**Kick-off: remote-controlled tracked mower with a front roller brush**

Our dealers sell to councils and contractors who mow banks in summer and clear paths of leaves and snow in winter. They want one machine for both, with the operator standing clear of the slope. We plan 300 a year.

**Work**
- Cut 550 mm wide, at heights from 30 to 130 mm, set by radio.
- Sweep at least 900 mm wide with the brush straight. Angle it 20° to either side and raise it 75 mm clear of the ground, by radio.
- Allow for 10 kg of snow clinging to the brush, and a 1,000 N push straight against a kerb. A brush end that strikes a post must not bend the machine.
- Climb 20° continuously and hold there; reach 3.5 km/h on the level.
- Work half a day without stopping to recharge.

**Size**
- Pass a 1.0 m gate with the brush off.
- At most 650 mm high, and 1.8 m long with the brush straight.
- At most 250 kg complete, with mean ground pressure up to 15 kPa.

**Safety and supply**
- Blade tips no faster than 96.5 m/s; thrown stones contained.
- A stop button and loss of radio must each stop the blade and every drive.
- Any electrical supply is nominally 24 V, to suit dealers' chargers. The rated power of any electric drives, taken together, stays within 2,300 W.

**Surroundings and service**
- Rain, wet grass, dust and road salt.
- Dealers change batteries and blades with hand tools.

We have a general metalworking shop with machining, cutting, forming, welding and assembly. Regional firms supply castings, forgings, mouldings, extrusions, rubber, springs, gears, heat treatment, coatings and electronics.

The designer's answer:

## What the slope and the kerb ask for

Adding up the pieces, I estimate 220 kg complete, and add 10 kg of snow. On 20°, with 10 % rolling resistance, the tracks must pull 230 × 9.81 × (sin 20° + 0.1 × cos 20°) = 984 N. At a pitch radius of 76 mm that is 37 N m per sprocket.

The kerb load is 1,000 N. At the top of the brush hood it acts about 240 mm above the lift pin, so it also tries to tip the brush backward.

The blade sets the width. A 550 mm blade in a 566 mm round deck needs 600 mm between the tracks. With two 150 mm tracks the machine is 900 mm wide, and the bumper makes it 904.

## Choices that shape the layout

| Question | Chosen | Alternative, and why it loses |
|---|---|---|
| Where the engine sits | On the lifting deck, blade on its shaft | Fixed to the chassis: 100 mm of height change tips a 285 mm belt by about ±10°; a V-belt wants about 1° |
| Track drive | An electric motor and worm gearbox each | Hydrostatic: its pump would ride on the moving engine, with pressure hoses flexing at every height change |
| Deck lift | Four cranks in a parallelogram | Hinged at one edge, 283 mm from the blade's axis: 100 mm of height tilts the cut by about 20° |
| Brush hitch | Angle axis first, then lift | Lift first: with the king pin leaning 3°, a brush angled 25° has one end about 22 mm higher |
| Brush drive | Chain in the middle | Chain at one end: its case adds about 35 mm to the 75 mm beside a wall that the bristles already miss |

## Tracks that carry and pull

Each track has 37 links of 60 mm pitch. Four road rollers, 210 mm apart, put 630 mm on the ground. Mean pressure is 220 × 9.81 / (2 × 0.63 × 0.15) = 11.4 kPa.

A 750 W motor at 3,000 rpm through 20:1 gives 150 rpm and 38 N m rated, 76 N m peak. Speed is 150 × 2π × 0.076 = 72 m/min, or 4.3 km/h. The rating covers the 20° climb up to about 230 kg all-up, which leaves almost no margin.

The sprocket's middle lies 92 mm outside the gearbox's output. Left overhanging, it would load the gearbox bearings heavily, so a self-aligning bearing carries the shaft's outer end. Wide holes in its plate let it find the shaft before the bolts are tightened. The idler sits in a sliding fork with 40 mm of screw adjustment.

A spring-applied 4 N m brake on each motor holds the machine when power goes: on 20° it needs 230 × 9.81 × sin 20° × 0.076 / (2 × 20) = 1.5 N m.

## A deck that rises level between the tracks

Crank arms of 102 mm move the blade from 20 to 148 mm above ground. The deck is estimated at 39 kg and needs at most 39 × 9.81 × 0.102 = 39 N m. Two 1,000 N actuators on their shortest lever, 42 mm, give 84 N m. Their screws lock themselves. A cross shaft ties the rear cranks, so both sides rise together.

The deck's pivot screws pass the tracks at 10.6 mm. With the deck fully up, its links clear the side rails by 3 mm.

At 3,000 rpm the blade tips run at π × 0.55 × 50 = 86 m/s. The deck is closed all round to contain stones, and a rubber flap hangs behind it. Four crossed ribs stiffen the 4 mm top under the engine. I estimate its lowest mode at 90 Hz against the engine's 50 Hz, but the engine also shakes at twice that, 100 Hz, so the ribs' depth is to be settled by a vibration test.

A belt drives a 28 V, 55 A generator on the same deck, so its power reaches the chassis through a flexible cable.

## A brush that gives way before the hitch bends

Tool and snow, 50 kg at 225 mm, need 110 N m. The 2,000 N lift actuator has at least 113 mm of lever: 226 N m. The kerb push at the hood's top puts 1,000 × 240 / 113 = 2,120 N into it; it holds 4,500 N. A 24 mm slot at its rod lets the brush float by 44 mm.

The angling rod ends on an aluminium shear pin with two 3.3 mm necks. They part at about 2 × 8.55 mm² × 205 MPa = 3,500 N. With the brush straight, that is 3,500 × 85 / 576 = 516 N at its end. The actuator holds 4,500 N, so the pin goes first, and the head swings to a stop at 26.5°.

A 500 W gear motor turns the brush at 200 rpm. The rated 20 N m gives 20 / 0.135 = 148 N at the bristle tips.

## Pieces and how they are made

At 300 a year, cut and folded sheet needs no dedicated tooling. That favours flat blanks, open folds and welded joints.

| Pieces | Material | Process |
|---|---|---|
| Chassis, outriggers, deck links | S235 tube | Sawn, drilled where needed, welded |
| Track beams | S235, 4 mm | Laser, folded; each top edge is two 45° bends to clear the punch |
| Deck top, skirt, bay, ribs | S235 | Laser; skirt rolled, bay folded |
| Cranks; hitch head and plate | S355 | Laser; the head's pin holes reamed after welding |
| Rear box, hatch, hood, brush hood | DC01, mostly 1.5 mm | Laser, folded |
| Rollers | 6061-T6 | Turned, hard anodised |
| Outer bearing housings | 6061-T6 | Turned |
| Sprockets | Cast steel | Investment cast, bored, broached |
| Drive shafts, blade hub | C45 | Turned, keyed, zinc plated |
| Roller axles, crank pins | 11SMnPb30 | Turned, zinc plated |
| Blade | Wear steel 450 HB | Laser, edges ground |
| Crank bushes, chain slipper | Acetal | Turned; milled |
| Shear pin | 6061-T6 | Turned |

Engine, generator, motors, gearboxes, actuators, tracks, bearings, brush rings, batteries and controllers are bought.

## Power and cables through a moving machine

The electric drives are rated at 2 × 750 + 500 + 2 × 60 + 2 × 70 = 2,260 W; fans and brakes bring this to 2,294 W. Two 12 V, 20 Ah batteries carry the peaks above the generator's 1,540 W.

Looms run along the inner faces of the side rails through grommeted eyes, then cross to the deck in free loops. Two sealed plugs at the bumper release the brush's wiring.

The stop button cuts the coils of contactor, brakes and relays, so the drives lose power, the brakes close and the ignition is earthed. The receiver's fail-safe does the same through the control board.

## Building and servicing it

1. Weld, ream and coat the frames.
2. Fit rollers, gearmotors, shafts and sprockets; tighten the outer bearing plates last.
3. Fit batteries, shelf, controllers and lid.
4. Hang the finished deck on its cranks and set the actuators' end switches.
5. Add bumper, hitch, brush and hood; lever on the tracks and tension them.

The batteries slide out through a rear hatch with four screws. One bolt frees the blade. For a new belt, the blade hub and belt pan also come off from below.

## Check against the brief

- **550 mm cut, 30 to 130 mm high:** met; 20 to 148 mm.
- **Sweep 900 mm:** not shown yet; straight, the brush spans about 1,000 mm overall, but the chain case leaves a 35 mm gap between bristles. Whether they spread to close it is to be tested; if not, the chain drive must move to one end of the brush, which leaves about 970 mm of unbroken bristles.
- **Angle 20°, raise 75 mm:** met; 25°, and 85 mm under the skids, the brush's lowest point, as they are set. Screwed 25 mm down they leave only about 63 mm, so they must be turned up first.
- **10 kg of snow:** met; 226 N m against 110.
- **1,000 N kerb push:** the actuator holds; the welded hitch is to be tested.
- **Post strike:** shear pin sized for it; to be tested.
- **Climb 20°, 3.5 km/h:** speed met by calculation, 4.3 km/h. Torque is 38 N m against 37 before the blade clutch adds its weight, so it must be worked out again once the machine is weighed. Grip on wet grass and holding on 20° are to be tested, and the engine's maker must confirm its lubrication at that tilt.
- **Half a day without recharging:** to be tested; average draw must stay below 1,540 W.
- **Gate, height, length:** met; 904 mm of 1,000, 590 mm of 650 and about 1.61 m of 1.8.
- **250 kg, 15 kPa:** met on the estimate, 220 kg and 11.4 kPa; to be weighed.
- **Tip speed:** met, 86 m/s against 96.5. **Stone containment:** to be tested.
- **Stopping:** met for the drives, which lose power at once; missed for the blade. In the model the blade has neither brake nor clutch, so it runs down with the engine and turns whenever the generator does, even while sweeping. Before release it needs a radio-switched clutch that the stop button and loss of radio also let go, and that then brakes the blade to rest within seconds; that time is to be tested, and room and power for the clutch are still to be found.
- **24 V, 2,300 W:** met only without the blade clutch; 2,294 W, with the engine's starter left out, leaves the clutch 6 W. Anything more must come off another drive's rating, or the buyer must raise the limit; whether the starter counts is also the buyer's to say.
- **Weather and salt:** coatings and seals chosen; to be tested.
- **Hand-tool service:** met for the blade; reaching the battery leads through the hatch is to be tested.

These weak spots stay open, and the buyer has yet to be asked about each:
- Generator and blade share 4.4 kW, so heavy mowing and full electric load do not go together. The power for mowing up 20° must be worked out; if it exceeds 4.4 kW, a larger engine is needed.
- The brush cannot roll to follow a cross-slope.
- At 25° it moves 120 mm sideways and leaves about 116 mm of one track's path unswept.

design.py (build123d, millimetres) builds the pieces and their assembly, and ends with product, the parts list, where each made piece names the folder of its shop programs. Its other words: bodies: what moves as one, the first standing still; joins: how the copies of a body hold; joints: a tree, each at 0 in the pose drawn; stops: copies that meet at the end of a range; loops: pins that close a linkage; couples: gears, screws, belts and cables; springs: their two ends; cables: drawn only; order: each copy with the way it comes from, and how far; show: about six seconds of the product at work; yearly: how many are made in a year; spec: the ratings, loads, sizes and flows of such a product; drives: what moves each axis; tools: tool points with their payload. Part 1 of 4:

FILE: design.py
"""Remote-controlled tracked mower, 550 mm cut, with a front roller brush. It faces -x; its left side is -y."""
import math
from contextlib import contextmanager

from build123d import *


# ---------------------------------------------------------------- sizes

CLEAR = {3: 3.4, 4: 4.5, 5: 5.5, 6: 6.6, 8: 9, 10: 11, 12: 13.5}  # clearance holes

# Chassis
TUBE, TUBE_WALL, TUBE_R, OUTRIGGER_WALL = 40, 2, 4, 3
RAIL_Y, RAIL_Z, RAIL_FRONT, CORNER_ANGLE = 243, 330, -345, 35
FRONT_X = -472  # middle of the front cross tube
FRONT_HALF = RAIL_Y - (RAIL_FRONT - FRONT_X) * math.tan(math.radians(CORNER_ANGLE))
CORNER_LENGTH = (RAIL_FRONT - FRONT_X) / math.cos(math.radians(CORNER_ANGLE))
POST_X, POST_W, POST_TOP = 315, 60, 487
RAIL_LENGTH = POST_X - TUBE / 2 - RAIL_FRONT
LEG_X, LEG_ANGLE = -295, 12
RAIL_BOLTS, RAIL_HOLE, GUSSET = (-78, -32), 13, (84, 72)
FRONT_PLATE_T, FRONT_PLATE_TOP = 10, 345

# Tracks: 150 x 60 x 37 rubber track
TRACK_Y, TRACK_W, TRACK_LINKS, BAND, LUG = 375, 150, 37, 12, 12
HORN, HORN_Y = 11, (8.5, 17)
ROLLER_D, ROLLER_W, TOP_ROLLER_D, TOP_ROLLER_W, GROOVE_W, GROOVE_DEPTH = 100, 60, 80, 56, 38, 13
ROLLER_Z = ROLLER_D / 2 + BAND + LUG
ROLLER_X = [-305 + 210 * k for k in range(4)]
TOP_RUN = 246
IDLER, TOP_ROLLER = (-425, TOP_RUN - ROLLER_D / 2), (20, TOP_RUN - TOP_ROLLER_D / 2)
SPROCKET_D, SPROCKET_T, SPROCKET_TEETH, TOOTH = 140, 12, 8, 11
SPROCKET = (440, TOP_RUN - SPROCKET_D / 2)
HUB_D, HUB_IN, HUB_OUT, SET_SCREW_AT = 44, 24, 10, 15
B6204, B6004, B2204 = (20, 47, 14, 28.6), (20, 42, 12, 27), (20, 47, 18, 26.3)  # bore, outside, width, inner ring
BEAM_W, BEAM_T, BEAM_TOP, BEAM_LOW, BEAM_X, BEAM_BEVEL, ARCH = 72, 4, 140, 54, (-320, 340), 9, 15
AXLE_L, AXLE_SHOULDER, AXLE_THREAD = BEAM_W - 2 * BEAM_T - 0.5, 30, 20
AXLE_SPACER_END = AXLE_L / 2 - 0.25  # spacers pass the rollers' side thrust from the inner rings to the walls
AXLE_SPACERS = {piece: (20.2, 25, AXLE_SPACER_END - AXLE_SHOULDER / 2 - bearing[2]) for piece, bearing in (("Roller", B6204), ("Top roller", B6004))}
OUTRIGGER_L = TRACK_Y - BEAM_W / 2 - RAIL_Y + TUBE / 2
OUTRIGGER_TOP = BEAM_TOP - 13  # on the flat of the beam's web, so that it is welded all round
LEG_H, POST_L = RAIL_Z - TUBE / 2 - OUTRIGGER_TOP, POST_TOP - TUBE_WALL - OUTRIGGER_TOP
DRAIN, POST_DRAIN_AT = 8, 10
FORK_BACK, SLIDER, SLIDER_WALL, SLIDER_L, SLIDER_CAP, IDLER_TRAVEL = -355, 35, 2.5, 140, 5, 40
GUIDE_X, GUIDE_Z, GUIDE_END, TENSION_L = (FORK_BACK + IDLER_TRAVEL, -150), BEAM_TOP + TUBE / 2, 12, 110
STAY, STAY_X, STAY_H, STAY_BOLTS = 25, 327, 72, (28, 56)
OUTER_PLATE_T, HOUSING_D, HOUSING_L, HOUSING_BOLTS = 4, 84, 21, 48

# Track drive: worm gearbox NMRV050, 25 mm hollow output 92 long, faces 85 apart with a 70 h8 spigot and four M8 x 10 on an 85 circle
GEAR_W, GEAR_OFFSET, GEAR_PCD, GEAR_FLANGE, GEAR_RATIO = 92, 50, 85, 80, 20
GEAR_BODY, GEAR_SPIGOT, GEAR_THREAD, MOTOR_BOX = 85, (70, 3), 10, (-54, 44, 78)  # the motor's terminal box: middle, bottom, top
MOTOR_D, MOTOR_L, MOTOR_BOLTS, BRAKE_L, BRAKE_BOLTS = 86, 122, 74, 36, 58
SHAFT_D, KEY_W, KEY_H, KEY_SUNK, LONG_KEY, SHORT_KEY = 25, 8, 7, 4, 50, 28  # DIN 6885 keys
KEYWAY_TO = SHAFT_D / 2 + 3.3

# Rear box
BOX_X, BOX_Y, BOX_FLOOR, BOX_WAIST, BOX_TOP = (POST_X + TUBE / 2, 540), RAIL_Y - TUBE / 2 + POST_W, 106, 355, 485
BOX_T, LID_T, DRIVE_PLATE_T, BOX_BEVEL, LID_BEVEL = 1.5, 1.5, 4, 15, 68
GEAR_Y = BOX_Y - DRIVE_PLATE_T - GEAR_BODY / 2
LID_REAR, LID_LAP, LID_LIPS, LID_PANEL_HALF = BOX_X[1] + BOX_T + 0.5 + LID_T, 15, (22, 14, 22), 42  # lips: top, slope, rear
LID_SCREWS, EARTH_SCREW = [(355, 473), (425, 473), (528, 372)], (526, 335)
FAN, FAN_SIZE, FAN_BOLTS, ISOLATOR, ISOLATOR_BOLTS = (384, 412), 80, 71.5, (462, 440), 40
FAN_T, FILTER_T, LOUVRE_HOLE, LOUVRES = 25, 3, 40, [(y, 383) for y in (-215, 215)]
STOP, METER_AT, AERIAL = (16, 0), (0, 70), (30, -264)  # down and across the lid's slope
METER, SOCKET_Z, PANEL_HOLE = (26, 46), 380, 22.4
BATTERY, BATTERY_X = (77, 181, 167), (399, 476.2)  # 12 V 20 Ah
PAD_T, PAD_SQUEEZE, SHELF_T, SHELF_X, SHELF_HALF = 4, 0.27, 2, (345, 532), 176
STRAP_W, STRAP_T, STRAP_Z = 25, 1.2, BOX_FLOOR + 27
HATCH_HALF, HATCH_LAP, HATCH_SCREWS = 125, 23, [(y, z) for y in (-137, 137) for z in (150, 325)]  # battery hatch
LID_GAP, GASKET_T = 1.5, 2
PILLAR_L, PILLARS = BOX_T + BATTERY[2] + PAD_T, [(x, y) for x in (368, 510) for y in (-160, 160)]
PILLAR_D, PILLAR_THREAD = 14, 14
SHELF_Z = BOX_FLOOR + BOX_T + PILLAR_L
BOARD, BOARD_T, BOARD_AT, BOARD_HOLES, STANDOFF = (110, 160), 1.6, (440, -86), (100, 150), 12
SOCKETS = {"left deck": (-40, -56), "lift": (-40, -34), "engine": (-40, -14), "right deck": (-40, 13), "angle": (-40, 29), "stop": (-42, 45), "power": (-41, 62),
           "contactor": (-22, 73), "brush": (-6, 73), "right track": (12, 73), "supply": (29, 73), "left brake": (46, -62), "left fan": (46, -46), "left track": (46, -22),
           "voltmeter": (46, 14), "receiver": (46, 30), "right fan": (46, 46), "right brake": (46, 62)}
CONTACTOR_AT, FUSES_AT, RECEIVER_AT, SHELF_GROMMET = (420, 35), (440, 156), (495, 35), (sum(BATTERY_X) / 2, 109)
CONTACTOR_BOLTS, FUSES_BOLTS, RECEIVER_BOLTS = 50, 80, 40
CONTROLLER_Y, CONTROLLER_Z, CONTROLLER_BOLTS = (-116, 0, 116), 430, 90
LOOM_Y, LOOM_Z, LOOM_EYES, GROMMET_HOLE = 195, (380, 440), (-300, 30), 32
GLAND_HOLE = 12.3
LANES = {-1: {"brush": (5, 3, 11), "starter": (-2, -7, 7), "lift out": (9, -4, 2.5), "lift in": (5.5, -7.5, 2.5), "coil": (-8, 2, 3), "spark": (-2, 9, 3)},
         1: {"charge": (5, 2, 6), "earth": (-2, -6, 7), "angle": (-5, 4, 6)}}  # each cable in a side's loom: outward, up, diameter

# Deck lift
CRANK_X, CRANK_T, CRANK_TOP, CRANK_ARM = (-214, 139), 6, (6, 70), (76, -68)
CRANK_Y, CRANK_SHAFT, CRANK_FLATS, BUSH_D = 274, 20, 16, 25  # CRANK_Y: inner face of the cranks
DECK_RANGE = (-64.5, 18.5)
LINK, LINK_PLAY, SLEEVE_D, SLEEVE_BORE, LINK_TAB_X, LINK_TAB_H = 25, 0.5, 13, 8.2, 35, 48
SLEEVE_L, SLEEVE_COLLAR = 12, 4
TAB_T, TAB_W, TAB_H, TAB_GAP, EYE = 4, 28, 28, 25, 10
DECK_ANCHOR = (POST_X - TUBE / 2 - TAB_H, RAIL_Z + CRANK_TOP[1] + LINK_TAB_H)
DECK_STROKE, HITCH_STROKE, LIFT_STROKE, ACTUATOR_DEAD = 100, 75, 90, 105

# Mulching deck, closed all round, about the cutter's axis at the underside of its top plate
CUTTER_X, DECK_Z, DECK_T, DECK_R, SKIRT_T, SKIRT_H = -60, 116, 4, 283, 2, 80
RIB_L, RIB_H, RIB_T, RIB_AT = 500, 26, 5, 122
BLADE_L, BLADE_W, BLADE_T, BLADE_Z, BLADE_EDGE, BLADE_PINS = 550, 60, 4, -75, 130, 52
HANGER_T, HANGER_Y = 8, CRANK_Y - 9
DECK_PINS = [(x + CRANK_ARM[0] - CUTTER_X, RAIL_Z + CRANK_ARM[1] - DECK_Z) for x in CRANK_X]
ENGINE_BOLTS = [(101.5 * math.cos(a), 101.5 * math.sin(a)) for a in map(math.radians, (60, 180, 300))]  # 203 circle
GENERATOR_X, GENERATOR_EARS, PULLEY_D, BELT_Z, BELT = 285, 160, (100, 60), -20, (8, 12)
GENERATOR_FOOT, GENERATOR_SLIDE = 10, 24
GUARD_HALF, GUARD_DEPTH, GUARD_SCREWS = 60, 38, [(x, y) for x in (100, 230) for y in (-73, 73)]
GUARD_REAR = GENERATOR_X + 46
BAY_HALF, BAY_REAR = GUARD_HALF + 2 + SKIRT_T, GUARD_REAR + 2 + SKIRT_T
BAY_ANGLE = 2 * math.degrees(math.asin(BAY_HALF / (DECK_R - SKIRT_T)))
FLAP_SCREWS, FLAP_Z, FLAP_T, FLAP_SPACER = (-120, 0, 120), 125, 4, 3.2

# Hood
HOOD_T, ROOF_Z, SKIRT_DROP, SKIRT_FLARE, HOOD_LOW = 1.5, 553, 76, 12, 357
ROOF_FRONT, ROOF_WAIST, ROOF_REAR = (-151, 270), (-33, 322), 282
NOSE_TIP, NOSE_KINK_X, SKIRT_KINK, SKIRT_FOOT_X, NOSE_RETURN = (-461, 193, 379), -347, (-305, 375), -365, 30
NOSE_ANGLE = math.degrees(math.atan2(ROOF_Z - NOSE_TIP[2], ROOF_FRONT[0] - NOSE_TIP[0]))
GRILLE = [(52, 166, 16), (217, 80, 12)]  # down the nose, half width, corner radius
INTAKE = [(280, 89, 6), (322, 128, 6)]
EYE_WINDOW = [(104, 222), (165, 230), (245, 158), (170, 151)]
MESH_T, MESH_PITCH, MESH_HOLE, LENS_T, LAP, TRIM_H = 1, 11, 8.6, 2, 9, 16
CAP_H, CAP_TOP, CAP_SPREAD = 35.5, [(-123, 128), (27, 238), (213, 238)], (25, 24, 24, 62)  # spread: front, corner, side, rear
CAP_RIM, CAP_STUDS = 8, [(x, s * y) for x, y in ((-85, 105), (178, 200)) for s in (-1, 1)]
HINGE, HINGE_D, HINGE_HALF, HINGE_THREAD, HOOD_OPEN = (312, POST_TOP + 10), 20, 322, 16, 85
MAGNETS, BUFFERS = [(-445, y) for y in (-100, 100)], [(-445, y) for y in (-60, 60)]
STRUT_FOOT, STRUT_HEAD, STRUT_GLAND, STRUT_SPACER = (247, 462), (-18, 530), 178, 5.5  # gas spring; it carries the hood from 20 degrees on

# Bumper and hitch
BUMPER_T, BUMPER_TOP = 3, 354
BUMPER_X = FRONT_X - TUBE / 2 - FRONT_PLATE_T - BUMPER_T
BUMPER_PLAN = [(BUMPER_X, 341), (-412, 452), (-345, 452), (-345, 420), (-367, 407), (-452, 322), (-452, 150), (-430, 130)]
BUMPER_DROP, BUMPER_SLOT = (62, 44, 122), (184, 251, 122, 12)  # drop at corner, tip and middle; slot y, z, length, width
HITCH_SOCKETS, SOCKET_NOSE, PLUG_L = [(y, 275) for y in (-105, 105)], 14, 44  # left: brush and lift; right: angle
HITCH_T, HITCH_HALF, HITCH_Z, LUG_Y, LUG_REACH = 6, 225, (100, 286, 342), 50, 41
HITCH_X = BUMPER_X - HITCH_T
HITCH_BOLTS = [(-190, 316), (190, 316), (0, 290), (-25, 252), (25, 252)]
ANCHOR_BOLTS = [(y, z) for y in (132, 160) for z in (305, 327)]
KING_X, KING_Z, BOSS_D, BOSS_L, BOSS_BORE, PIN_D, BUSH_FLANGE = -600, 145, 32, 70, 22, 16, 3
ARM_Z, HEAD_HALF, HEAD_WEB, WEB_T, THICK_T, FOOT_T = (112, 172), 34, 45, 10, 15, 5
HEAD_IN = BOSS_L / 2 + BUSH_FLANGE + 0.5
HEAD_TOP = KING_Z + HEAD_IN + THICK_T
LIFT = (KING_X - HEAD_WEB - BOSS_D / 2, 140)
LIFT_ANCHOR_X, LIFT_TAB_H, ANGLE_ANCHOR, ANGLE_PIN, ANGLE_Z = -560, 25, (-536, 228), (-666, 54), 276
ANGLE_RANGE, LIFT_RANGE = (-25, 25), (-21, 20)  # a new brush sweeps at -10, with its bristles bent by 7 mm; 42 mm more follow hollows and wear
ANGLE_STOP, HEAD_NOSE = 26.5, 80  # the head meets the push arms if the shear pin has gone, and the right lift ear if the tool bounces at full lift
JAW_GAP, JAW_T, SHEAR_NECK = 20.6, 12, 3.3  # the shear pin goes at 3500 N; the actuator pushes 2000 N and holds 4500 N

# Brush, about its axis, with the hood's top level
TOOL_TILT, TOOL_ARM, TOOL_T, TOOL_HALF, END_T = 7, 225, 1.5, 573, 3
TOOL_SECTION = [(-120, 86), (-55, 256), (72, 256), (72, 152), (142, 82), (142, -65)]
END_TOE, END_BOLTS = (-64, -23), [(-60, 145), (26, 145)]
FACE_ANGLE = math.degrees(math.atan2(TOOL_SECTION[1][0] - TOOL_SECTION[0][0], TOOL_SECTION[1][1] - TOOL_SECTION[0][1]))
STRIP_T, STRIP_H, STRIP_LIP, STRIP_ROW, KNOB_Y = 2, 63, 18, 32, 546
STRIP_BOLTS = [139 * (k - 3.5) for k in range(8)]
BRUSH_D, RING_W, RINGS, TUFTS, RING_HUB, CORE, CORE_WALL = 270, 39, 12, 50, 76, 40, 3  # RINGS on each side of the chain, and an end ring
CHAIN_PITCH, CHAIN_TEETH, CHAIN_T, SPACER_T, CHAIN_PIN = 9.525, 28, 5, 15, (3.28, 13.5)  # ISO 606 chain 06B
CORE_PIN = (4, 50)  # ISO 8752 spring pins, crossed, one on each side of the chain wheel
CORE_PIN_Y = (CHAIN_T + CORE_PIN[0]) / 2 + 0.2
CHAIN_R = CHAIN_PITCH / 2 / math.sin(math.pi / CHAIN_TEETH)
END_RING_W, SPACER_D, FELT = 34, 65, (77, 6.5)
STACK = CHAIN_T / 2 + SPACER_T + RINGS * RING_W + END_RING_W
STUB_D, STUB_FLANGE, WASHER_T, BRUSH_HANGER_T = 20, 6, 2, 12
STUB_BACK, CUSHION_T = 3, 6.5  # the stubs' shoulders stand back, and a foam ring at each end keeps the rings together
CORE_HALF = STACK - STUB_BACK - STUB_FLANGE
FLANGE_BOLTS, FLANGE_T, FLANGE_H, BEARING_H, INSERT_D = 90, 11, 25.5, 33.5, 29.6  # flange bearing UCFL204
BRUSH_MOTOR, BRUSH_MOTOR_BOLTS, BULKHEAD_T = (0, 190), 44, 4
CASE_W, CASE_IN, CASE_OUT, CASE_BOLTS, CASE_THREAD = 20, 50, 61, (168, 196), 13  # chain case, with room for the clip link, packed with grease
MOTOR_FACE = CASE_W / 2 + BULKHEAD_T
SLIPPER_Z, SLIPPER_W, SLIPPER_T, SLIPPER_BACK, SPRING_D, SPRING_L, SPRING_WIRE = 85, 30, 19, 94, 15, 34, 1.2
BACK_BEAM_HALF, BACK_BEAM_D, BACK_BEAM_Z, BACK_BEAM_T = 330, 63, (-62, 20), 3
SKID_X, SKID_Y, SKID_BOSS, SKID_THREAD = TOOL_SECTION[-1][0] + 26, 300, (30, 88), 30
SKID_LOW, SHOE_H, SHOE_STEM, SHOE_THREAD = -85, 70, 22, 20  # the soles run 50 mm above the sweeping brush's line, and guard the hood's edge on crests
STIFFENER, STIFFENER_Z, LIFT_PIN_Z, TOOL_GROMMET = (500, 92, 4), 204, 216, (-300, 200)
STIFFENER_SCREWS = [(s * y, 238) for s in (-1, 1) for y in (130, 230)]
FLOAT, FLOAT_ANGLE, FLOAT_H = 24, 35, 31  # slot in which the lift pin lets the brush rise and fall by 44 mm

# ---------------------------------------------------------------- features

CUT = Mode.SUBTRACT
X, Y, Z = Vector(1, 0, 0), Vector(0, 1, 0), Vector(0, 0, 1)


def sin(a):
    return math.sin(math.radians(a))


def cos(a):
    return math.cos(math.radians(a))


def tan(a):
    return math.tan(math.radians(a))


def square(side):
    return [(a * side / 2, b * side / 2) for a in (-1, 1) for b in (-1, 1)]


def mirrored(half):
    """A whole outline from the half of it on the +v side."""
    return [*half, *[(p[0], -p[1], *p[2:]) for p in reversed(half)]]


def outline(corners):
    """A sketch through corners (u, v) or (u, v, radius)."""
    area = sum(a[0] * b[1] - a[1] * b[0] for a, b in zip(corners, [*corners[1:], corners[0]]))
    with BuildSketch() as sketch:
        Polygon(*[c[:2] for c in (corners if area > 0 else corners[::-1])], align=None)
        for corner in corners:
            if len(corner) > 2:
                fillet(sketch.vertices().sort_by_distance((*corner[:2], 0))[0], corner[2])
    return sketch.sketch


def discs(d, spots=((0, 0),)):
    with BuildSketch() as sketch:
        with Locations(*spots):
            Circle(d / 2)
    return sketch.sketch


def pads(w, h, r=0, spots=((0, 0),)):
    with BuildSketch() as sketch:
        with Locations(*spots):
            RectangleRounded(w, h, r) if r else Rectangle(w, h)
    return sketch.sketch


def slots(length, width, spots, angle=0):
    with BuildSketch() as sketch:
        with Locations(*spots):
            SlotOverall(length, width, rotation=angle)
    return sketch.sketch


def tangents(circles):
    """The outward direction, in degrees, of each straight run round circles (u, v, r) that are listed anticlockwise."""
    pairs = zip(circles, [*circles[1:], circles[0]])
    return [math.degrees(math.atan2(b[1] - a[1], b[0] - a[0]) - math.acos((a[2] - b[2]) / math.dist(a[:2], b[:2]))) for a, b in pairs]


def wrap(circles, grow=0):
    """The sketch that a band encloses round these circles."""
    ways = tangents(circles)
    on = lambda c, a: (c[0] + (c[2] + grow) * cos(a), c[1] + (c[2] + grow) * sin(a))
    with BuildSketch() as sketch:
        with BuildLine():
            for k, c in enumerate(circles):
                ThreePointArc(on(c, ways[k - 1]), on(c, ways[k - 1] + (ways[k] - ways[k - 1]) % 360 / 2), on(c, ways[k]))
                Line(on(c, ways[k]), on(circles[(k + 1) % len(circles)], ways[k]))
        make_face()
    return sketch.sketch


def pad(sketch, axis, start, end, mode=Mode.ADD):
    """Extrudes a sketch along "x" (drawn in y, z), "y" (drawn in x, z), "z" or a plane's normal."""
    plane = axis if isinstance(axis, Plane) else {"x": Plane.YZ, "y": Plane.XZ, "z": Plane.XY}[axis]
    way = Y if isinstance(axis, str) and axis == "y" else plane.z_dir
    extrude(sketch.moved(Pos(way * start) * plane.location), amount=end - start, dir=way, mode=mode)


def holes(d, spots, axis="z", start=-700, end=700):
    pad(discs(d, spots), axis, start, end, CUT)


def turned(profile, mode=Mode.ADD):
    """Revolves corners (diameter, z) or (diameter, z, radius) about z."""
    revolve(outline([(d / 2, *rest) for d, *rest in profile]).moved(Plane.XZ.location), Axis.Z, mode=mode)


def tapped(d, spots, axis, mouth, depth):
    """Blind threads from the face at mouth, with the tap drill's hole beyond them; depth has the sign of the way in."""
    holes(d, spots, axis, mouth, mouth + depth)
    holes(d - PITCH[d] if d < 8 else {8: 6.8, 10: 8.5, 12: 10.2, 16: 14}[d], spots, axis, mouth, mouth + depth + math.copysign(3 * PITCH[d], depth))


def box_tube(w, h, wall, length, start=0, end=0, r=TUBE_R):
    """A hollow section along x from 0 to length, with its ends mitred across y."""
    pad(pads(w, h, r), "x", -w, length + w)
    pad(pads(w - 2 * wall, h - 2 * wall, r - wall), "x", -w, length + w, CUT)
    split(bisect_by=Plane((0, 0, 0), z_dir=(cos(start), -sin(start), 0)))
    split(bisect_by=Plane((length, 0, 0), z_dir=(-cos(end), sin(end), 0)))


def folded(t, facets, out, r=None, beside=()):
    """Sheet of thickness t behind flat facets (lists of corners); out is the side that the first one faces.
    Each later facet is bent, with inside radius r, from the first one that it shares an edge with. Other shared edges, and those
    shared with the facets of a neighbouring piece (beside), are seams that close at the inner corner."""
    r, count = r or t, len(facets)
    loops = [[Vector(p) for p in f] for f in (*facets, *beside)]
    sides = lambda f: list(zip(f, [*f[1:], f[0]]))
    facing = lambda f: sum((a.cross(b) for a, b in sides(f)), Vector()).normalized()
    shared = lambda f, g: [(i, j) for i, (a, b) in enumerate(sides(f)) for j, (c, d) in enumerate(sides(g)) if (a - d).length + (b - c).length < 1e-3]
    if facing(loops[0]).dot(Vector(out)) < 0:
        loops[0].reverse()
    back, bends = {}, []
    for k in range(1, len(loops)):
        if not any(shared(f, loops[k]) for f in loops[:k]):
            loops[k].reverse()
        for n, (m, i, j) in enumerate((m, i, j) for m in range(min(k, count)) for i, j in shared(loops[m], loops[k])):
            a, b = sides(loops[m])[i]
            angle = facing(loops[m]).get_angle(facing(loops[k]))
            convex = facing(loops[m]).cross(facing(loops[k])).dot(b - a) > 0
            if n == 0 and k < count:
                bends.append((m, i, k, j, angle, convex))
                back[m, i] = back[k, j] = (r + t * convex) * tan(angle / 2)
            else:
                back[m, i] = back[k, j] = t * convex * tan(angle / 2) + (0.2 if k < count else 0)
    flats = []
    for k, f in enumerate(loops[:count]):
        inward = [facing(f).cross(b - a).normalized() for a, b in sides(f)]
        flats.append([])
        for i, p in enumerate(f):
            u, v, du, dv = inward[i - 1], inward[i], back.get((k, (i - 1) % len(f)), 0), back.get((k, i), 0)
            c = u.dot(v)
            flats[k].append(p + (u * (du - c * dv) + v * (dv - c * du)) / (1 - c * c))
    solids = [Solid.extrude(Face(Wire.make_polygon(f)), facing(f) * -t) for f in flats]
    for m, i, k, j, angle, convex in bends:
        (a, b), (c, d), n = sides(flats[m])[i], sides(flats[k])[j], facing(flats[m])
        way = (b - a).normalized()
        a, b = a + way * max(0, (d - a).dot(way)), b + way * min(0, (c - b).dot(way))
        axis = Axis(a - n * (r + t), way) if convex else Axis(a + n * r, -way)
        solids.append(Solid.revolve(Face(Wire.make_polygon([a, b, b - n * t, a - n * t])), angle, axis))
    return solids[0].fuse(*solids[1:]).clean()


def strips(section, half):
    """The facets of a section (x, z) that runs across y."""
    return [[(a[0], -half, a[1]), (b[0], -half, b[1]), (b[0], half, b[1]), (a[0], half, a[1])] for a, b in zip(section, section[1:])]


def inset(corners, by):
    """Corners (u, v) moved inward, by one distance or by one for each side."""
    points = [Vector(*c[:2]) for c in corners]
    turn = Z * math.copysign(1, sum(a.cross(b).Z for a, b in zip(points, [*points[1:], points[0]])))
    inward = [turn.cross(b - a).normalized() for a, b in zip(points, [*points[1:], points[0]])]
    by, moved = by if isinstance(by, list) else [by] * len(points), []
    for i, p in enumerate(points):
        u, v, c = inward[i - 1], inward[i], inward[i - 1].dot(inward[i])
        q = p + (u * (by[i - 1] - c * by[i]) + v * (by[i] - c * by[i - 1])) / (1 - c * c)
        moved.append((q.X, q.Y, *corners[i][2:]))
    return moved


# ---------------------------------------------------------------- standard parts

PITCH = {3: 0.5, 4: 0.7, 5: 0.8, 6: 1, 8: 1.25, 10: 1.5, 12: 1.75, 16: 2}
FLATS = {5: 8, 6: 10, 8: 13, 10: 16, 12: 18, 16: 24}
HEAD_H = {6: 4, 8: 5.3, 10: 6.4, 12: 7.5, 16: 10}
NUT_H = {5: (4.7, 6.2), 6: (5.2, 7), 8: (6.8, 9.2), 10: (8.4, 11.4), 12: (10.8, 14.4), 16: (14.8, 19.6)}  # plain, with nylon insert
BUTTON = {4: (7.6, 2.2, 2.5), 5: (9.5, 2.75, 3), 6: (10.5, 3.3, 4), 8: (14, 4.4, 5)}
WASHERS = {6: (6.4, 12, 1.6), 8: (8.4, 16, 1.6), 10: (10.5, 20, 2), 12: (13, 24, 2.5)}
SHIMS = {10: (10.2, 16, 1.5), 16: (16.2, 24, 2.5)}
WIDE_WASHERS = {6: (6.4, 18, 1.6), 8: (8.4, 24, 2), 10: (10.5, 30, 2.5)}
SHOULDER = {10: (16, 7, 5, 8, 13), 16: (24, 11, 8, 12, 18)}  # ISO 7379: head, its height, key, thread, its length
CLINCH_HOLE, STANDOFF_HOLE = 6.4, 4.2


def hexagon(flats, spots=((0, 0),)):
    with BuildSketch() as sketch:
        with Locations(*spots):
            RegularPolygon(flats / 2, 6, major_radius=False)
    return sketch.sketch


def shank(d, length):
    turned([(0, 0), (d, 0), (d, 0.6 - length), (d - 1.2, -length), (0, -length)])


def make_bolt(d, length):
    with BuildPart() as bolt:
        pad(hexagon(FLATS[d]), "z", 0, HEAD_H[d])
        shank(d, length)
    return bolt.part


def make_button_screw(d, length):
    head, high, key = BUTTON[d]
    with BuildPart() as screw:
        turned([(0, 0), (head, 0), (head, 0.15 * high), (0.8 * head, 0.6 * high), (0.45 * head, high), (0, high)])
        pad(hexagon(key), "z", high / 3, high, CUT)
        shank(d, length)
    return screw.part


def make_cap_screw(d, length):
    with BuildPart() as screw:
        pad(discs({3: 5.5, 4: 7, 5: 8.5, 6: 10}[d]), "z", 0, d)
        pad(hexagon({3: 2.5, 4: 3, 5: 4, 6: 5}[d]), "z", 0.45 * d, d, CUT)
        shank(d, length)
    return screw.part


def make_shoulder_screw(d, length):
    head, high, key, thread, tail = SHOULDER[d]
    with BuildPart() as screw:
        turned([(0, high), (head, high), (head, 0), (d - 0.04, 0), (d - 0.04, 0.3 - length), (d - 0.6, -length), (0, -length)])
        pad(hexagon(key), "z", high / 3, high, CUT)
        shank(thread, length + tail)
    return screw.part


def make_set_screw(d, length):
    with BuildPart() as screw:
        shank(d, length)
        pad(hexagon(d / 2), "z", -2.3, 0, CUT)
    return screw.part


def make_nut(d, nylon=False):
    with BuildPart() as nut:
        pad(hexagon(FLATS[d]), "z", 0, NUT_H[d][0])
        if nylon:
            turned([(0, NUT_H[d][0]), (0.94 * FLATS[d], NUT_H[d][0]), (0.8 * FLATS[d], NUT_H[d][1]), (0, NUT_H[d][1])])
        holes(d, [(0, 0)])
    return nut.part


def make_ring(bore, outside, width):
    """Washers and spacers."""
    with BuildPart() as ring:
        pad(discs(outside), "z", 0, width)
        holes(bore, [(0, 0)])
    return ring.part


def make_inner_ring(bearing):
    return make_ring(bearing[0], bearing[3], bearing[2])


def make_outer_ring(bearing):
    """With its balls and seals."""
    return make_ring(bearing[3] + 0.1, bearing[1], bearing[2])


def make_clinch_nut():
    with BuildPart() as nut:
        turned([(5, -0.9), (CLINCH_HOLE, -0.9), (CLINCH_HOLE, 0), (8.7, 0), (8.7, 2), (5, 2)])
    return nut.part


def make_pin(d, length):
    """Dowels, spring pins and disc magnets."""
    with BuildPart() as pin:
        pad(discs(d), "z", 0, length)
    return pin.part


def make_weld_stud():
    with BuildPart() as stud:
        turned([(0, 0), (6.5, 0), (6.5, 1), (5, 1), (5, 45), (0, 45)])
    return stud.part


def make_key(length):
    with BuildPart() as key:
        pad(slots(length, KEY_W, [(0, 0)]), "z", 0, KEY_H)
    return key.part


def keyway(start, end):
    """The keyway of a 25 mm bore along z, toward +x."""
    pad(pads(KEYWAY_TO, KEY_W + 0.02, 0, [(KEYWAY_TO / 2, 0)]), "z", start, end, CUT)


def key_seat(z, length):
    pad(slots(length, KEY_W, [(0, z)], 90), "x", SHAFT_D / 2 - KEY_SUNK, SHAFT_D, CUT)


# ---------------------------------------------------------------- chassis

def make_side_rail():
    with BuildPart() as rail:
        box_tube(TUBE, TUBE, TUBE_WALL, RAIL_LENGTH, -CORNER_ANGLE / 2)
        holes(BUSH_D, [(x - RAIL_FRONT, 0) for x in CRANK_X], "y")
        holes(RAIL_HOLE, [(x - RAIL_FRONT, 0) for x in RAIL_BOLTS], "y")
    return rail.part


def make_corner_rail():
    with BuildPart() as rail:
        box_tube(TUBE, TUBE, TUBE_WALL, CORNER_LENGTH, (90 - CORNER_ANGLE) / 2, -CORNER_ANGLE / 2)
    return rail.part


def make_front_rail():
    with BuildPart() as rail:
        box_tube(TUBE, TUBE, TUBE_WALL, 2 * FRONT_HALF, (90 - CORNER_ANGLE) / 2, (CORNER_ANGLE - 90) / 2)
    return rail.part


def make_front_leg():
    with BuildPart() as leg:
        box_tube(TUBE, TUBE, TUBE_WALL, LEG_H / cos(LEG_ANGLE), LEG_ANGLE, LEG_ANGLE)
    return leg.part


def make_rear_post():
    with BuildPart() as post:
        box_tube(POST_W, TUBE, TUBE_WALL, POST_L)
        holes(DRAIN, [(POST_DRAIN_AT, 0)], "z", -TUBE, 0)  # vents the weld and drains the foot
    return post.part


def make_post_cap():
    with BuildPart() as cap:
        pad(pads(TUBE - 1, POST_W - 1, TUBE_R), "z", 0, TUBE_WALL)
    return cap.part


def make_post_gusset():
    """About the corner between side rail and rear post."""
    length, high = GUSSET
    with BuildPart() as gusset:
        pad(outline([(-8, 0), (0, 8), (0, high), (-26, high, 8), (-length, 8), (-length, 0)]), "y", -TAB_T / 2, TAB_T / 2)
    return gusset.part


def make_blanking_plug():
    with BuildPart() as plug:
        turned([(0, 1.5), (15, 1.5), (16, 0), (RAIL_HOLE, 0), (RAIL_HOLE, -TUBE_WALL - 0.1), (RAIL_HOLE + 0.8, -TUBE_WALL - 0.1), (12, -7), (10.4, -7), (10.4, 0), (0, 0)])
    return plug.part


def make_outrigger():
    with BuildPart() as tube:
        box_tube(TUBE, TUBE, OUTRIGGER_WALL, OUTRIGGER_L)
    return tube.part


def make_hinge_bar():
    with BuildPart() as bar:
        pad(discs(HINGE_D), "z", -HINGE_HALF, HINGE_HALF)
        for s in (-1, 1):
            tapped(8, [(0, 0)], "z", s * HINGE_HALF, -s * HINGE_THREAD)
    return bar.part


def make_front_plate():
    """Takes the bolts of bumper and hitch"""
    half = [(FRONT_PLATE_TOP, 210, 5), (300, 210, 5), (292, 60, 10), (235, 42, 8)]
    with BuildPart() as plate:
        pad(outline([(p[1], p[0], p[2]) for p in mirrored(half)]), "x", 0, FRONT_PLATE_T)
        holes(10, HITCH_BOLTS, "x")
        holes(8, ANCHOR_BOLTS, "x")
    return plate.part


def make_track_beam():
    """Each top edge is two bends of 45 degrees, so that the deep channel clears the punch"""
    (front, rear), half = BEAM_X, BEAM_W / 2
    crown, eave = half - BEAM_BEVEL, BEAM_TOP - BEAM_BEVEL
    facets = strips([(front, BEAM_TOP), (rear, BEAM_TOP)], crown)
    for s in (-1, 1):
        knee = [(rear, s * half, eave), (front, s * half, eave)]
        facets += [[(front, s * crown, BEAM_TOP), (rear, s * crown, BEAM_TOP), *knee], [*knee, (front - 16, s * half, BEAM_LOW), (rear + 6, s * half, BEAM_LOW)]]
    with BuildPart() as beam:
        add(folded(BEAM_T, facets, Z, 5))
        for a, b in zip(ROLLER_X, ROLLER_X[1:]):
            pad(outline([(a + 30, BEAM_LOW - 5), (a + 75, BEAM_LOW + ARCH, 60), (b - 75, BEAM_LOW + ARCH, 60), (b - 30, BEAM_LOW - 5)]), "y", -BEAM_W, BEAM_W, CUT)
        holes(CLEAR[10], [(x, ROLLER_Z) for x in ROLLER_X], "y")
    return beam.part


def make_roller_bracket():
    """Stands on the beam and carries the top roller; the foot points to +y."""
    high = TOP_ROLLER[1] - BEAM_TOP
    with BuildPart() as bracket:
        add(folded(HITCH_T, [[(-28, 0, 0), (28, 0, 0), (15, 0, high + 16), (-15, 0, high + 16)], [(-28, 0, 0), (28, 0, 0), (28, 55, 0), (-28, 55, 0)]], -Y, 8))
        holes(CLEAR[10], [(0, high)], "y")
    return bracket.part


def make_plate_stay():
    with BuildPart() as stay:
        pad(pads(STAY, STAY), "z", 0, STAY_H)
        holes(8, [(0, z) for z in STAY_BOLTS], "y")
    return stay.part


def make_fork_guide():
    with BuildPart() as guide:
        box_tube(TUBE, TUBE, TUBE_WALL, GUIDE_X[1] - GUIDE_X[0])
    return guide.part


def make_guide_end():
    with BuildPart() as end:
        pad(pads(TUBE - 2, TUBE - 2, 3), "z", 0, GUIDE_END)
        holes(12, [(0, 0)])
    return end.part


def clevis_tab(high):
    pad(pads(TAB_W, high, 0, [(0, high / 2)]), "z", -TAB_T / 2, TAB_T / 2)
    pad(discs(TAB_W, [(0, high)]), "z", -TAB_T / 2, TAB_T / 2)
    holes(EYE + 0.3, [(0, high)])


def make_clevis_tab():
    with BuildPart() as tab:
        clevis_tab(TAB_H)
    return tab.part


def make_loom_eye():
    """Carries the cables along the inside of a side rail"""
    foot = RAIL_Y - TUBE / 2 - 6
    with BuildPart() as eye:
        pad(wrap([(LOOM_Y, LOOM_Z[0], 22), (foot, RAIL_Z - 2, 6), (foot, RAIL_Z + 14, 6)]), "x", -BOX_T / 2, BOX_T / 2)
        holes(GROMMET_HOLE, [(LOOM_Y, LOOM_Z[0])], "x")
    return eye.part


# ---------------------------------------------------------------- rear box

GEAR_BOLTS = square(GEAR_PCD * cos(45))
LID_SLOPE = Plane((BOX_X[1] - LID_BEVEL / 2, 0, BOX_TOP - LID_BEVEL / 2), x_dir=(1, 0, -1), z_dir=(1, 0, 1))


def make_drive_plate():
    front, rear = BOX_X
    with BuildPart() as plate:
        pad(outline([(front - 10, BOX_WAIST), (front - 10, BEAM_TOP + 15), (front, BEAM_TOP + 5), (front, BOX_FLOOR), (rear - BOX_BEVEL, BOX_FLOOR),
                     (rear, BOX_FLOOR + BOX_BEVEL), (rear, BOX_WAIST)]), "y", -DRIVE_PLATE_T / 2, DRIVE_PLATE_T / 2)
        holes(44, [SPROCKET], "y")
        holes(CLEAR[8], [(SPROCKET[0] + x, SPROCKET[1] + z) for x, z in GEAR_BOLTS], "y")
        holes(6, [EARTH_SCREW], "y")
    return plate.part


def make_gear_seat():
    """Centres the gearbox by its spigot"""
    with BuildPart() as seat:
        pad(discs(104), "y", -DRIVE_PLATE_T / 2, DRIVE_PLATE_T / 2)
        holes(GEAR_SPIGOT[0] + 0.2, [(0, 0)], "y")
        holes(CLEAR[8], GEAR_BOLTS, "y")
    return seat.part


def make_box_front():
    with BuildPart() as wall:
        pad(pads(2 * BOX_Y, BOX_TOP - 2 - BOX_FLOOR, 0, [(0, (BOX_TOP - 2 + BOX_FLOOR) / 2)]), "x", 0, BOX_T)
        pad(pads(2 * (LID_GAP + LID_T + 2), 2 * LID_LIPS[0] + 2, 0, pair((0, BOX_TOP), 2 * BOX_Y)), "x", 0, BOX_T, CUT)
        holes(GROMMET_HOLE, pair((0, LOOM_Z[0]), 2 * LOOM_Y), "x")
        holes(GLAND_HOLE, pair((0, LOOM_Z[1]), 2 * LOOM_Y), "x")
        holes(CLEAR[5], [(y + s * CONTROLLER_BOLTS / 2, CONTROLLER_Z) for y in CONTROLLER_Y for s in (-1, 1)], "x")
        holes(CLINCH_HOLE, [(y, FLAP_Z) for y in FLAP_SCREWS], "x")
    return wall.part


def make_box_tub():
    front, rear = BOX_X
    with BuildPart() as tub:
        add(folded(BOX_T, strips([(front + BOX_T, BOX_FLOOR), (rear - BOX_BEVEL, BOX_FLOOR), (rear, BOX_FLOOR + BOX_BEVEL), (rear, BOX_WAIST)], BOX_Y), -Z))
        holes(CLEAR[6], PILLARS, "z")
        pad(pads(60, 2 * HATCH_HALF, 0, [(rear - BOX_BEVEL + 27, 0)]), "z", BOX_FLOOR - 1, BOX_WAIST + 1, CUT)
        holes(CLINCH_HOLE, HATCH_SCREWS, "x", rear - 5, rear + 1)
        holes(DRAIN, [(front + 20, y) for y in (-135, 135)], "z")  # drains
        pad(slots(64, 6, [(SPROCKET[0] + 14 * k, s * GEAR_Y) for k in range(-4, 5) for s in (-1, 1)], 90), "z", 0, BOX_WAIST, CUT)  # air leaves under the gearboxes
    return tub.part


def make_battery_hatch():
    """The batteries slide out behind it"""
    rear, low, bevel = BOX_X[1] + BOX_T, BOX_FLOOR - BOX_T, BOX_BEVEL + BOX_T * (1 - tan(22.5))
    with BuildPart() as hatch:
        add(folded(BOX_T, strips([(rear - bevel - 20, low), (rear - bevel, low), (rear, low + bevel), (rear, BOX_WAIST - 5)], HATCH_HALF + HATCH_LAP), -Z))
        holes(CLEAR[5], HATCH_SCREWS, "x")
    return hatch.part


def make_hatch_pad():
    with BuildPart() as foam:
        pad(pads(100, 60, 5), "z", 0, round((BOX_X[1] - BATTERY_X[1] - BATTERY[0] / 2) / (1 - PAD_SQUEEZE)))
    return foam.part


def box_cheek():
    front, rear = BOX_X
    pad(outline([(front - 10, BOX_WAIST), (front - 10, BOX_TOP), (rear - LID_BEVEL, BOX_TOP), (rear, BOX_TOP - LID_BEVEL), (rear, BOX_WAIST)]), "y", -BOX_T / 2, BOX_T / 2)
    holes(CLEAR[5], LID_SCREWS, "y")
    holes(CLEAR[4], [(FAN[0] + x, FAN[1] + z) for x, z in square(FAN_BOLTS)], "y")
    with BuildSketch() as grille:
        with Locations(FAN), PolarLocations(0, 16):
            add(wrap([(13, 0, 1.7), (34, 0, 4.6)]))
    pad(grille.sketch, "y", -BOX_T, BOX_T, CUT)


def make_right_cheek():
    with BuildPart() as cheek:
        box_cheek()
    return cheek.part


def make_left_cheek():
    with BuildPart() as cheek:
        box_cheek()
        holes(28, [ISOLATOR], "y")
        holes(CLEAR[5], [(ISOLATOR[0] + s * ISOLATOR_BOLTS / 2, ISOLATOR[1]) for s in (-1, 1)], "y")
    return cheek.part


LID_CREST = BOX_X[1] - LID_BEVEL
LID_SIDE = [(BOX_X[0] + 0.3, BOX_TOP), (LID_CREST, BOX_TOP), (LID_REAR, BOX_TOP + LID_CREST - LID_REAR), (LID_REAR, BOX_WAIST + 2)]


def lid_edge(by):
    """The lid's side edge, moved inward by a distance for each of top, slope and rear."""
    return inset([*LID_SIDE, (LID_SIDE[0][0], LID_SIDE[-1][1])], [*by, 0, 0])[:4]


def make_box_lid():
    """It sheds water over the front wall, the tub and the hatch; its side lips carry the gaskets."""
    (front, _), (_, waist), half, low = LID_SIDE[0], LID_SIDE[-1], BOX_Y - LID_GAP, BOX_WAIST - LID_LAP
    facets, lips = strips(LID_SIDE, half), lid_edge(LID_LIPS)
    drip, between = BOX_X[0] - 5, BOX_Y - POST_W - 1
    facets[0] += [(front, -between, BOX_TOP), (drip, 4 - between, BOX_TOP), (drip, between - 4, BOX_TOP), (front, between, BOX_TOP)][::-1]
    facets[2][2:2] = [(LID_REAR, y, z) for z, y in mirrored([(waist - 4, 6 - half), (low, 6 - half)])]
    facets += strips([(drip, BOX_TOP - 14), (drip, BOX_TOP)], between - 4)
    facets += [[(x, y, z) for x, z in (LID_SIDE[k], LID_SIDE[k + 1], lips[k + 1], lips[k])] for y in (-half, half) for k in range(3)]
    with BuildPart() as lid:
        add(folded(LID_T, facets, Z))
        holes(CLINCH_HOLE, LID_SCREWS, "y")
        holes(PANEL_HOLE, [STOP], LID_SLOPE, -5, 5)
        holes(8.4, [AERIAL], LID_SLOPE, -5, 5)
        pad(pads(*METER, 1, [METER_AT]), LID_SLOPE, -5, 5, CUT)
        holes(PANEL_HOLE, [(0, SOCKET_Z)], "x")
        pad(pads(LOUVRE_HOLE, LOUVRE_HOLE, 1, LOUVRES), "x", LID_REAR - 5, LID_REAR + 5, CUT)
    return lid.part


def make_lid_panel():
    """Doubles the lid's middle under the stop button."""
    crest, top, fall = LID_CREST + LID_T * tan(22.5), BOX_TOP + LID_T, LID_BEVEL - 2
    with BuildPart() as panel:
        add(folded(LID_T, strips([(BOX_X[0], top), (crest, top), (crest + fall, top - fall)], LID_PANEL_HALF), Z, 2 * LID_T))
        holes(PANEL_HOLE, [STOP], LID_SLOPE, -5, 5)
    return panel.part


def make_lid_gasket():
    with BuildPart() as foam:
        pad(outline([*lid_edge([2 * LID_T] * 3), *lid_edge([lip - 1 for lip in LID_LIPS])[::-1]]), "y", -GASKET_T / 2, GASKET_T / 2)
        holes(CLEAR[5], LID_SCREWS, "y")
    return foam.part


def pair(at, pitch):
    return [(at[0] + s * pitch / 2, at[1]) for s in (-1, 1)]


BOARD_POSTS = [(a * BOARD_HOLES[0] / 2, b * BOARD_HOLES[1] / 2) for a in (-1, 1) for b in (-1, 0, 1)]


def make_shelf():
    """Holds the batteries down and carries the switchgear; its skirts keep the drives' hot air from the batteries"""
    (front, rear), drop = SHELF_X, 2 - PILLAR_L
    facets = [*strips([(front, 0), (rear, 0)], SHELF_HALF), *strips([(front, 16), (front, 0)], SHELF_HALF), *strips([(rear, 0), (rear, 16)], SHELF_HALF)]
    facets += [[(front, y, 0), (rear, y, 0), (rear, y, drop + 8), (rear - 8, y, drop), (front, y, drop)] for y in (-SHELF_HALF, SHELF_HALF)]
    with BuildPart() as shelf:
        add(folded(SHELF_T, facets, -Z))
        holes(CLEAR[6], PILLARS)
        holes(GROMMET_HOLE, [SHELF_GROMMET])
        holes(STANDOFF_HOLE, [(BOARD_AT[0] + x, BOARD_AT[1] + y) for x, y in BOARD_POSTS])
        holes(CLEAR[5], [*pair(CONTACTOR_AT, CONTACTOR_BOLTS), *pair(FUSES_AT, FUSES_BOLTS), *pair(RECEIVER_AT, RECEIVER_BOLTS)])
    return shelf.part


def make_battery_tray():
    """Locates both batteries, and is open toward the hatch"""
    a, b, high = BATTERY[0] + BOX_T + 0.8, BATTERY[1] / 2 + BOX_T + 0.6, 22
    floor = [(-a, -b), (a, -b), (a, b), (-a, b)]
    with BuildPart() as tray:
        add(folded(BOX_T, [[(*p, 0) for p in floor], *[[(*p, 0), (*q, 0), (*q, high), (*p, high)] for p, q in zip(floor, [*floor[1:], floor[0]]) if min(p[0], q[0]) < 0]], -Z))
    return tray.part


def make_shelf_pillar():
    with BuildPart() as pillar:
        pad(discs(PILLAR_D), "z", 0, PILLAR_L)
        tapped(6, [(0, 0)], "z", 0, PILLAR_THREAD)
        tapped(6, [(0, 0)], "z", PILLAR_L, -PILLAR_THREAD)
    return pillar.part


def make_battery_pad():
    with BuildPart() as rubber:
        pad(pads(60, 20, 3), "z", 0, round(PAD_T / (1 - PAD_SQUEEZE), 1))
    return rubber.part


def make_battery_strap():
    """Goes round both batteries, and ends in a hand loop behind the hatch"""
    w, length = BATTERY_X[1] - BATTERY_X[0] + BATTERY[0], BATTERY[1]
    with BuildPart() as strap:
        pad(pads(w + 2 * STRAP_T, length + 2 * STRAP_T, 3 + STRAP_T), "z", 0, STRAP_W)
        pad(pads(22, 100, 8, [(w / 2 + 11, 0)]), "z", 0, STRAP_W)
        pad(pads(w, length, 3), "z", 0, STRAP_W, CUT)
        pad(pads(22 - 2 * STRAP_T, 100 - 2 * STRAP_T, 8 - STRAP_T, [(w / 2 + 11, 0)]), "z", 0, STRAP_W, CUT)
    return strap.part


def make_debris_flap():
    """Stops what is thrown rearward under the deck's skirt"""
    with BuildPart() as flap:
        pad(pads(400, 110, 8, [(0, FLAP_Z - 40)]), "x", -FLAP_T, 0)
        holes(8.4, [(y, FLAP_Z) for y in FLAP_SCREWS], "x")
    return flap.part


def make_control_board():
    with BuildPart() as board:
        pad(pads(*BOARD), "z", 0, BOARD_T)
        holes(3.2, BOARD_POSTS)
    return board.part



def make_battery():
    w, length, h = BATTERY
    with BuildPart() as battery:
        pad(pads(w, length, 3), "z", 0, h)
        fillet(battery.edges().group_by(Axis.Z)[0], 2)
        for s in (-1, 1):
            pad(pads(26, 26, 0, [(s * (w / 2 - 12), length / 2 - 12)]), "z", h - 18, h, CUT)
            pad(pads(12, 4, 0, [(s * (w / 2 - 12), length / 2 - 14)]), "z", h - 18, h - 3)
    return battery.part


def make_controller():
    """Sealed motor controller; its terminals face +z, away from the wall."""
    with BuildPart() as case:
        pad(pads(110, 76, 4), "z", 0, 26)
        pad(pads(3, 50, 0, [(x, 10) for x in range(-48, 49, 12)]), "z", 26, 36)
        pad(pads(96, 16, 2, [(0, -28)]), "z", 26, 36)
        holes(5, pair((0, 0), CONTROLLER_BOLTS), "z", 0, 10)
    return case.part


def make_contactor():
    with BuildPart() as relay:
        pad(pads(CONTACTOR_BOLTS + 14, 40, 4), "z", 0, 10)
        pad(discs(38), "z", 10, 52)
        pad(discs(8, pair((0, 0), 22)), "z", 52, 62)
        holes(5, pair((0, 0), CONTACTOR_BOLTS), "z", 0, 10)
    return relay.part


def make_fuse_block():
    with BuildPart() as block:
        pad(pads(FUSES_BOLTS + 20, 56, 4), "z", 0, 22)
        pad(pads(8, 22, 1, [(x, 0) for x in range(-36, 37, 12)]), "z", 22, 34)
        holes(5, pair((0, 0), FUSES_BOLTS), "z", 0, 10)
    return block.part

def make_receiver():
    with BuildPart() as case:
        pad(pads(RECEIVER_BOLTS + 14, 34, 3), "z", 0, 16)
        holes(5, pair((0, 0), RECEIVER_BOLTS), "z", 0, 10)
    return case.part


def make_fan():
    with BuildPart() as fan:
        pad(pads(FAN_SIZE, FAN_SIZE, 4), "z", 0, FAN_T)
        holes(FAN_SIZE - 3, [(0, 0)])
        pad(discs(34), "z", 2, FAN_T)
        for a in range(0, 180, 60):
            pad(slots(FAN_SIZE - 1, 8, [(0, 0)], a), "z", 10, 20)
        holes(4, square(FAN_BOLTS))
    return fan.part


def make_fan_filter():
    with BuildPart() as frame:
        pad(pads(FAN_SIZE, FAN_SIZE, 4), "z", 0, FILTER_T)
        holes(FAN_SIZE - 4, [(0, 0)], "z", 0, 1)
        holes(CLEAR[4], square(FAN_BOLTS))
    return frame.part


def make_louvre():
    """Its slats fall outward, toward -y."""
    side = LOUVRE_HOLE - 0.4
    with BuildPart() as louvre:
        pad(pads(48, 50, 4), "z", 0, 5)
        pad(pads(side, side, 1), "z", -6, 0)
        pad(outline([(y, z) for z, y in mirrored([(-LID_T - 0.1, LOUVRE_HOLE / 2 + 0.5), (-6, side / 2 - 0.2)])]), "x", -5, 5)  # snap catches
        for y in range(-18, 10, 8):
            pad(outline([(y, 5), (y + 6, 5), (y + 12, -6), (y + 6, -6)]), "x", -17, 17, CUT)
    return louvre.part


def make_isolator():
    with BuildPart() as switch:
        turned([(0, -8), (24, -8), (24, 0), (56, 0), (56, 14), (46, 16), (46, 34), (42, 38), (16, 38), (16, 43), (0, 43)])
        holes(5, pair((0, 0), ISOLATOR_BOLTS), "z", 0, 10)
    return switch.part


def make_stop_button():
    with BuildPart() as button:
        turned([(0, -42), (20, -42), (20, -14), (22, -14), (22, 0), (30, 0), (30, 9), (20, 9), (20, 17), (40, 19), (40, 26), (30, 31), (0, 32)])
    return button.part


def make_charging_socket():
    with BuildPart() as socket:
        turned([(0, -22), (18, -22), (18, -14), (22, -14), (22, 0), (30, 0), (30, 3), (25, 3), (25, 12), (0, 12)])
    return socket.part


def make_hitch_socket():
    with BuildPart() as socket:
        turned([(0, -22), (20, -22), (20, -14), (22, -14), (22, 0), (30, 0), (30, 3), (22, 3), (22, SOCKET_NOSE), (0, SOCKET_NOSE)])
    return socket.part


def make_hitch_plug():
    """z = 0 is the flange of its socket."""
    with BuildPart() as plug:
        turned([(22, 0), (28, 0), (28, 18), (24, 20), (24, PLUG_L - 8), (21, PLUG_L), (0, PLUG_L), (0, SOCKET_NOSE - 2.8), (22, SOCKET_NOSE - 2.8)])
    return plug.part


def make_panel_nut():
    with BuildPart() as nut:
        pad(hexagon(27), "z", 0, 5)
        holes(22, [(0, 0)])
    return nut.part


def make_voltmeter():
    w, length = METER
    with BuildPart() as meter:
        pad(pads(w + 4, length + 4, 2), "z", 0, 3)
        pad(pads(w - 0.4, length - 0.4, 1), "z", -18, 0)
        pad(outline([(y, z) for z, y in mirrored([(-LID_T - 0.1, length / 2 + 0.5), (-8, length / 2 - 0.4)])]), "x", -5, 5)  # snap catches
    return meter.part


def make_aerial():
    """T aerial on an elbow: its stem leans 45 degrees from the M8 foot."""
    stem = Plane((0, 0, 11), x_dir=(1, 0, 1), z_dir=(-1, 0, 1))
    with BuildPart() as aerial:
        turned([(0, -11), (8, -11), (8, 0), (18, 0), (18, 16), (0, 16)])
        pad(discs(13), stem, 0, 34)
        pad(pads(16, 50, 4), stem, 32, 46)
    return aerial.part


def make_grommet():
    with BuildPart() as grommet:
        turned([(24, -3), (GROMMET_HOLE + 3, -3), (GROMMET_HOLE + 3, 0), (GROMMET_HOLE, 0), (GROMMET_HOLE, BOX_T), (GROMMET_HOLE + 6, BOX_T), (GROMMET_HOLE + 6, BOX_T + 3), (24, BOX_T + 3)])
    return grommet.part


def make_loom_seal(s):
    """A membrane grommet, pierced for each cable of one side's loom."""
    with BuildPart() as seal:
        add(make_grommet())
        pad(discs(GROMMET_HOLE - 2), "z", 0, BOX_T)
        for out, up, d in LANES[s].values():
            holes(d, [(s * out, up)])
    return seal.part


def make_gland():
    with BuildPart() as gland:
        pad(hexagon(15), "z", 0, 5)
        turned([(0, -8), (12, -8), (12, 5), (14.5, 5), (14.5, 16), (11, 20), (0, 20)])
        holes(6, [(0, 0)])
    return gland.part


def make_gland_nut():
    with BuildPart() as nut:
        pad(hexagon(17), "z", 0, 5)
        holes(12, [(0, 0)])
    return nut.part


def make_starter_relay():
    with BuildPart() as relay:
        pad(pads(RAIL_BOLTS[1] - RAIL_BOLTS[0] + 22, 36, 5), "z", 0, 14)
        pad(discs(32), "z", 14, 30)
        holes(8, pair((0, 0), RAIL_BOLTS[1] - RAIL_BOLTS[0]), "z", 0, 14)
    return relay.part


# ---------------------------------------------------------------- running gear

TRACK_WHEELS = [(*SPROCKET, SPROCKET_D / 2), (*IDLER, ROLLER_D / 2), (ROLLER_X[0], ROLLER_Z, ROLLER_D / 2), (ROLLER_X[-1], ROLLER_Z, ROLLER_D / 2)]


def stations(circles, grow, count, phase=0):
    """Evenly spaced (u, v, outward direction) round a band, from the start of its first straight run."""
    ways, runs = tangents(circles), []
    for k, a in enumerate(circles):
        b, turn = circles[(k + 1) % len(circles)], (ways[(k + 1) % len(circles)] - ways[k]) % 360
        runs += [(math.sqrt(math.dist(a[:2], b[:2]) ** 2 - (a[2] - b[2]) ** 2), a, ways[k], 0), (math.radians(turn) * (b[2] + grow), b, ways[k], turn)]
    spots = []
    for n in range(count):
        s = (n + phase) * sum(run[0] for run in runs) / count
        for length, c, way, turn in runs:
            if s < length:
                way, on = way + turn * s / length, 0 if turn else s
                spots.append((c[0] + (c[2] + grow) * cos(way) - on * sin(way), c[1] + (c[2] + grow) * sin(way) + on * cos(way), way))
                break
            s -= length
    return spots


def make_track():
    link = lambda u, v, a: Plane((u, 0, v), x_dir=(sin(a), 0, -cos(a)), z_dir=(cos(a), 0, sin(a))).location
    with BuildPart() as core:
        tee = [(-19, 14), (19, 14), (19, 27), (8, 32), (8, 72), (-8, 72), (-8, 32), (-19, 27)]
        for s in (-1, 1):
            pad(outline([(u, s * v) for u, v in tee]), "z", 0, BAND / 2 + LUG + 1)
            pad(outline([(-10, -3), (10, -3), (4, -BAND / 2 - HORN), (-4, -BAND / 2 - HORN)]), "y", s * HORN_Y[0], s * HORN_Y[1])
    with BuildPart() as track:
        pad(wrap(TRACK_WHEELS, BAND), "y", -TRACK_W / 2, TRACK_W / 2)
        pad(wrap(TRACK_WHEELS), "y", -TRACK_W / 2, TRACK_W / 2, CUT)
        with Locations(*[link(*s) for s in stations(TRACK_WHEELS, BAND / 2, TRACK_LINKS, 0.5)]):
            add(core.part.solids())
        with Locations(*[link(*s) for s in stations(TRACK_WHEELS, BAND / 2, TRACK_LINKS)]):
            Box(26, SPROCKET_T + 3, 2 * BAND, mode=CUT)
        pad(wrap(TRACK_WHEELS, BAND + LUG), "y", -TRACK_W, TRACK_W, Mode.INTERSECT)
    return track.part


def roller(d, w, bearing):
    """Twin rims that straddle the track's horns, with a bearing seat at each end."""
    seat, root, g = bearing[1] - 0.02, d - 2 * GROOVE_DEPTH, GROOVE_W / 2
    half = [(root, g), (d, g), (d, w / 2 - 1.5), (d - 3, w / 2), (seat + 1.6, w / 2), (seat, w / 2 - 0.8), (seat, AXLE_SHOULDER / 2), (seat - 6, AXLE_SHOULDER / 2)]
    turned(mirrored(half))


def make_roller():
    with BuildPart() as wheel:
        roller(ROLLER_D, ROLLER_W, B6204)
    return wheel.part


def make_top_roller():
    with BuildPart() as wheel:
        roller(TOP_ROLLER_D, TOP_ROLLER_W, B6004)
    return wheel.part


def make_roller_axle():
    seat = B6204[0] + 0.01
    with BuildPart() as axle:
        turned(mirrored([(25, AXLE_SHOULDER / 2), (seat, AXLE_SHOULDER / 2), (seat, AXLE_L / 2 - 0.8), (seat - 1.6, AXLE_L / 2), (0, AXLE_L / 2)]))
        for s in (-1, 1):
            tapped(10, [(0, 0)], "z", s * AXLE_L / 2, -s * AXLE_THREAD)
    return axle.part


FORK_LOW, FORK_HIGH = GUIDE_Z - SLIDER / 2 - IDLER[1] - 1, 14


def make_fork_cheek():
    """About the idler's axis."""
    back = FORK_BACK - IDLER[0]
    with BuildPart() as cheek:
        pad(outline([(back, FORK_LOW), (back, FORK_HIGH), (-18, 22, 12), (-24, -14, 12), (back - 24, FORK_LOW, 10)]), "y", -BEAM_T / 2, BEAM_T / 2)
        holes(CLEAR[10], [(0, 0)], "y")
    return cheek.part


def make_fork_web():
    with BuildPart() as web:
        pad(pads(BEAM_W - 2 * BEAM_T, FORK_HIGH - FORK_LOW, 0, [(0, (FORK_HIGH + FORK_LOW) / 2)]), "x", -HITCH_T, 0)
    return web.part


def make_fork_slider():
    with BuildPart() as slider:
        box_tube(SLIDER, SLIDER, SLIDER_WALL, SLIDER_L)
    return slider.part


def make_slider_cap():
    with BuildPart() as cap:
        pad(pads(SLIDER - 3, SLIDER - 3, 3), "z", 0, SLIDER_CAP)
        holes(5, [(9, -9)])  # vent
    return cap.part
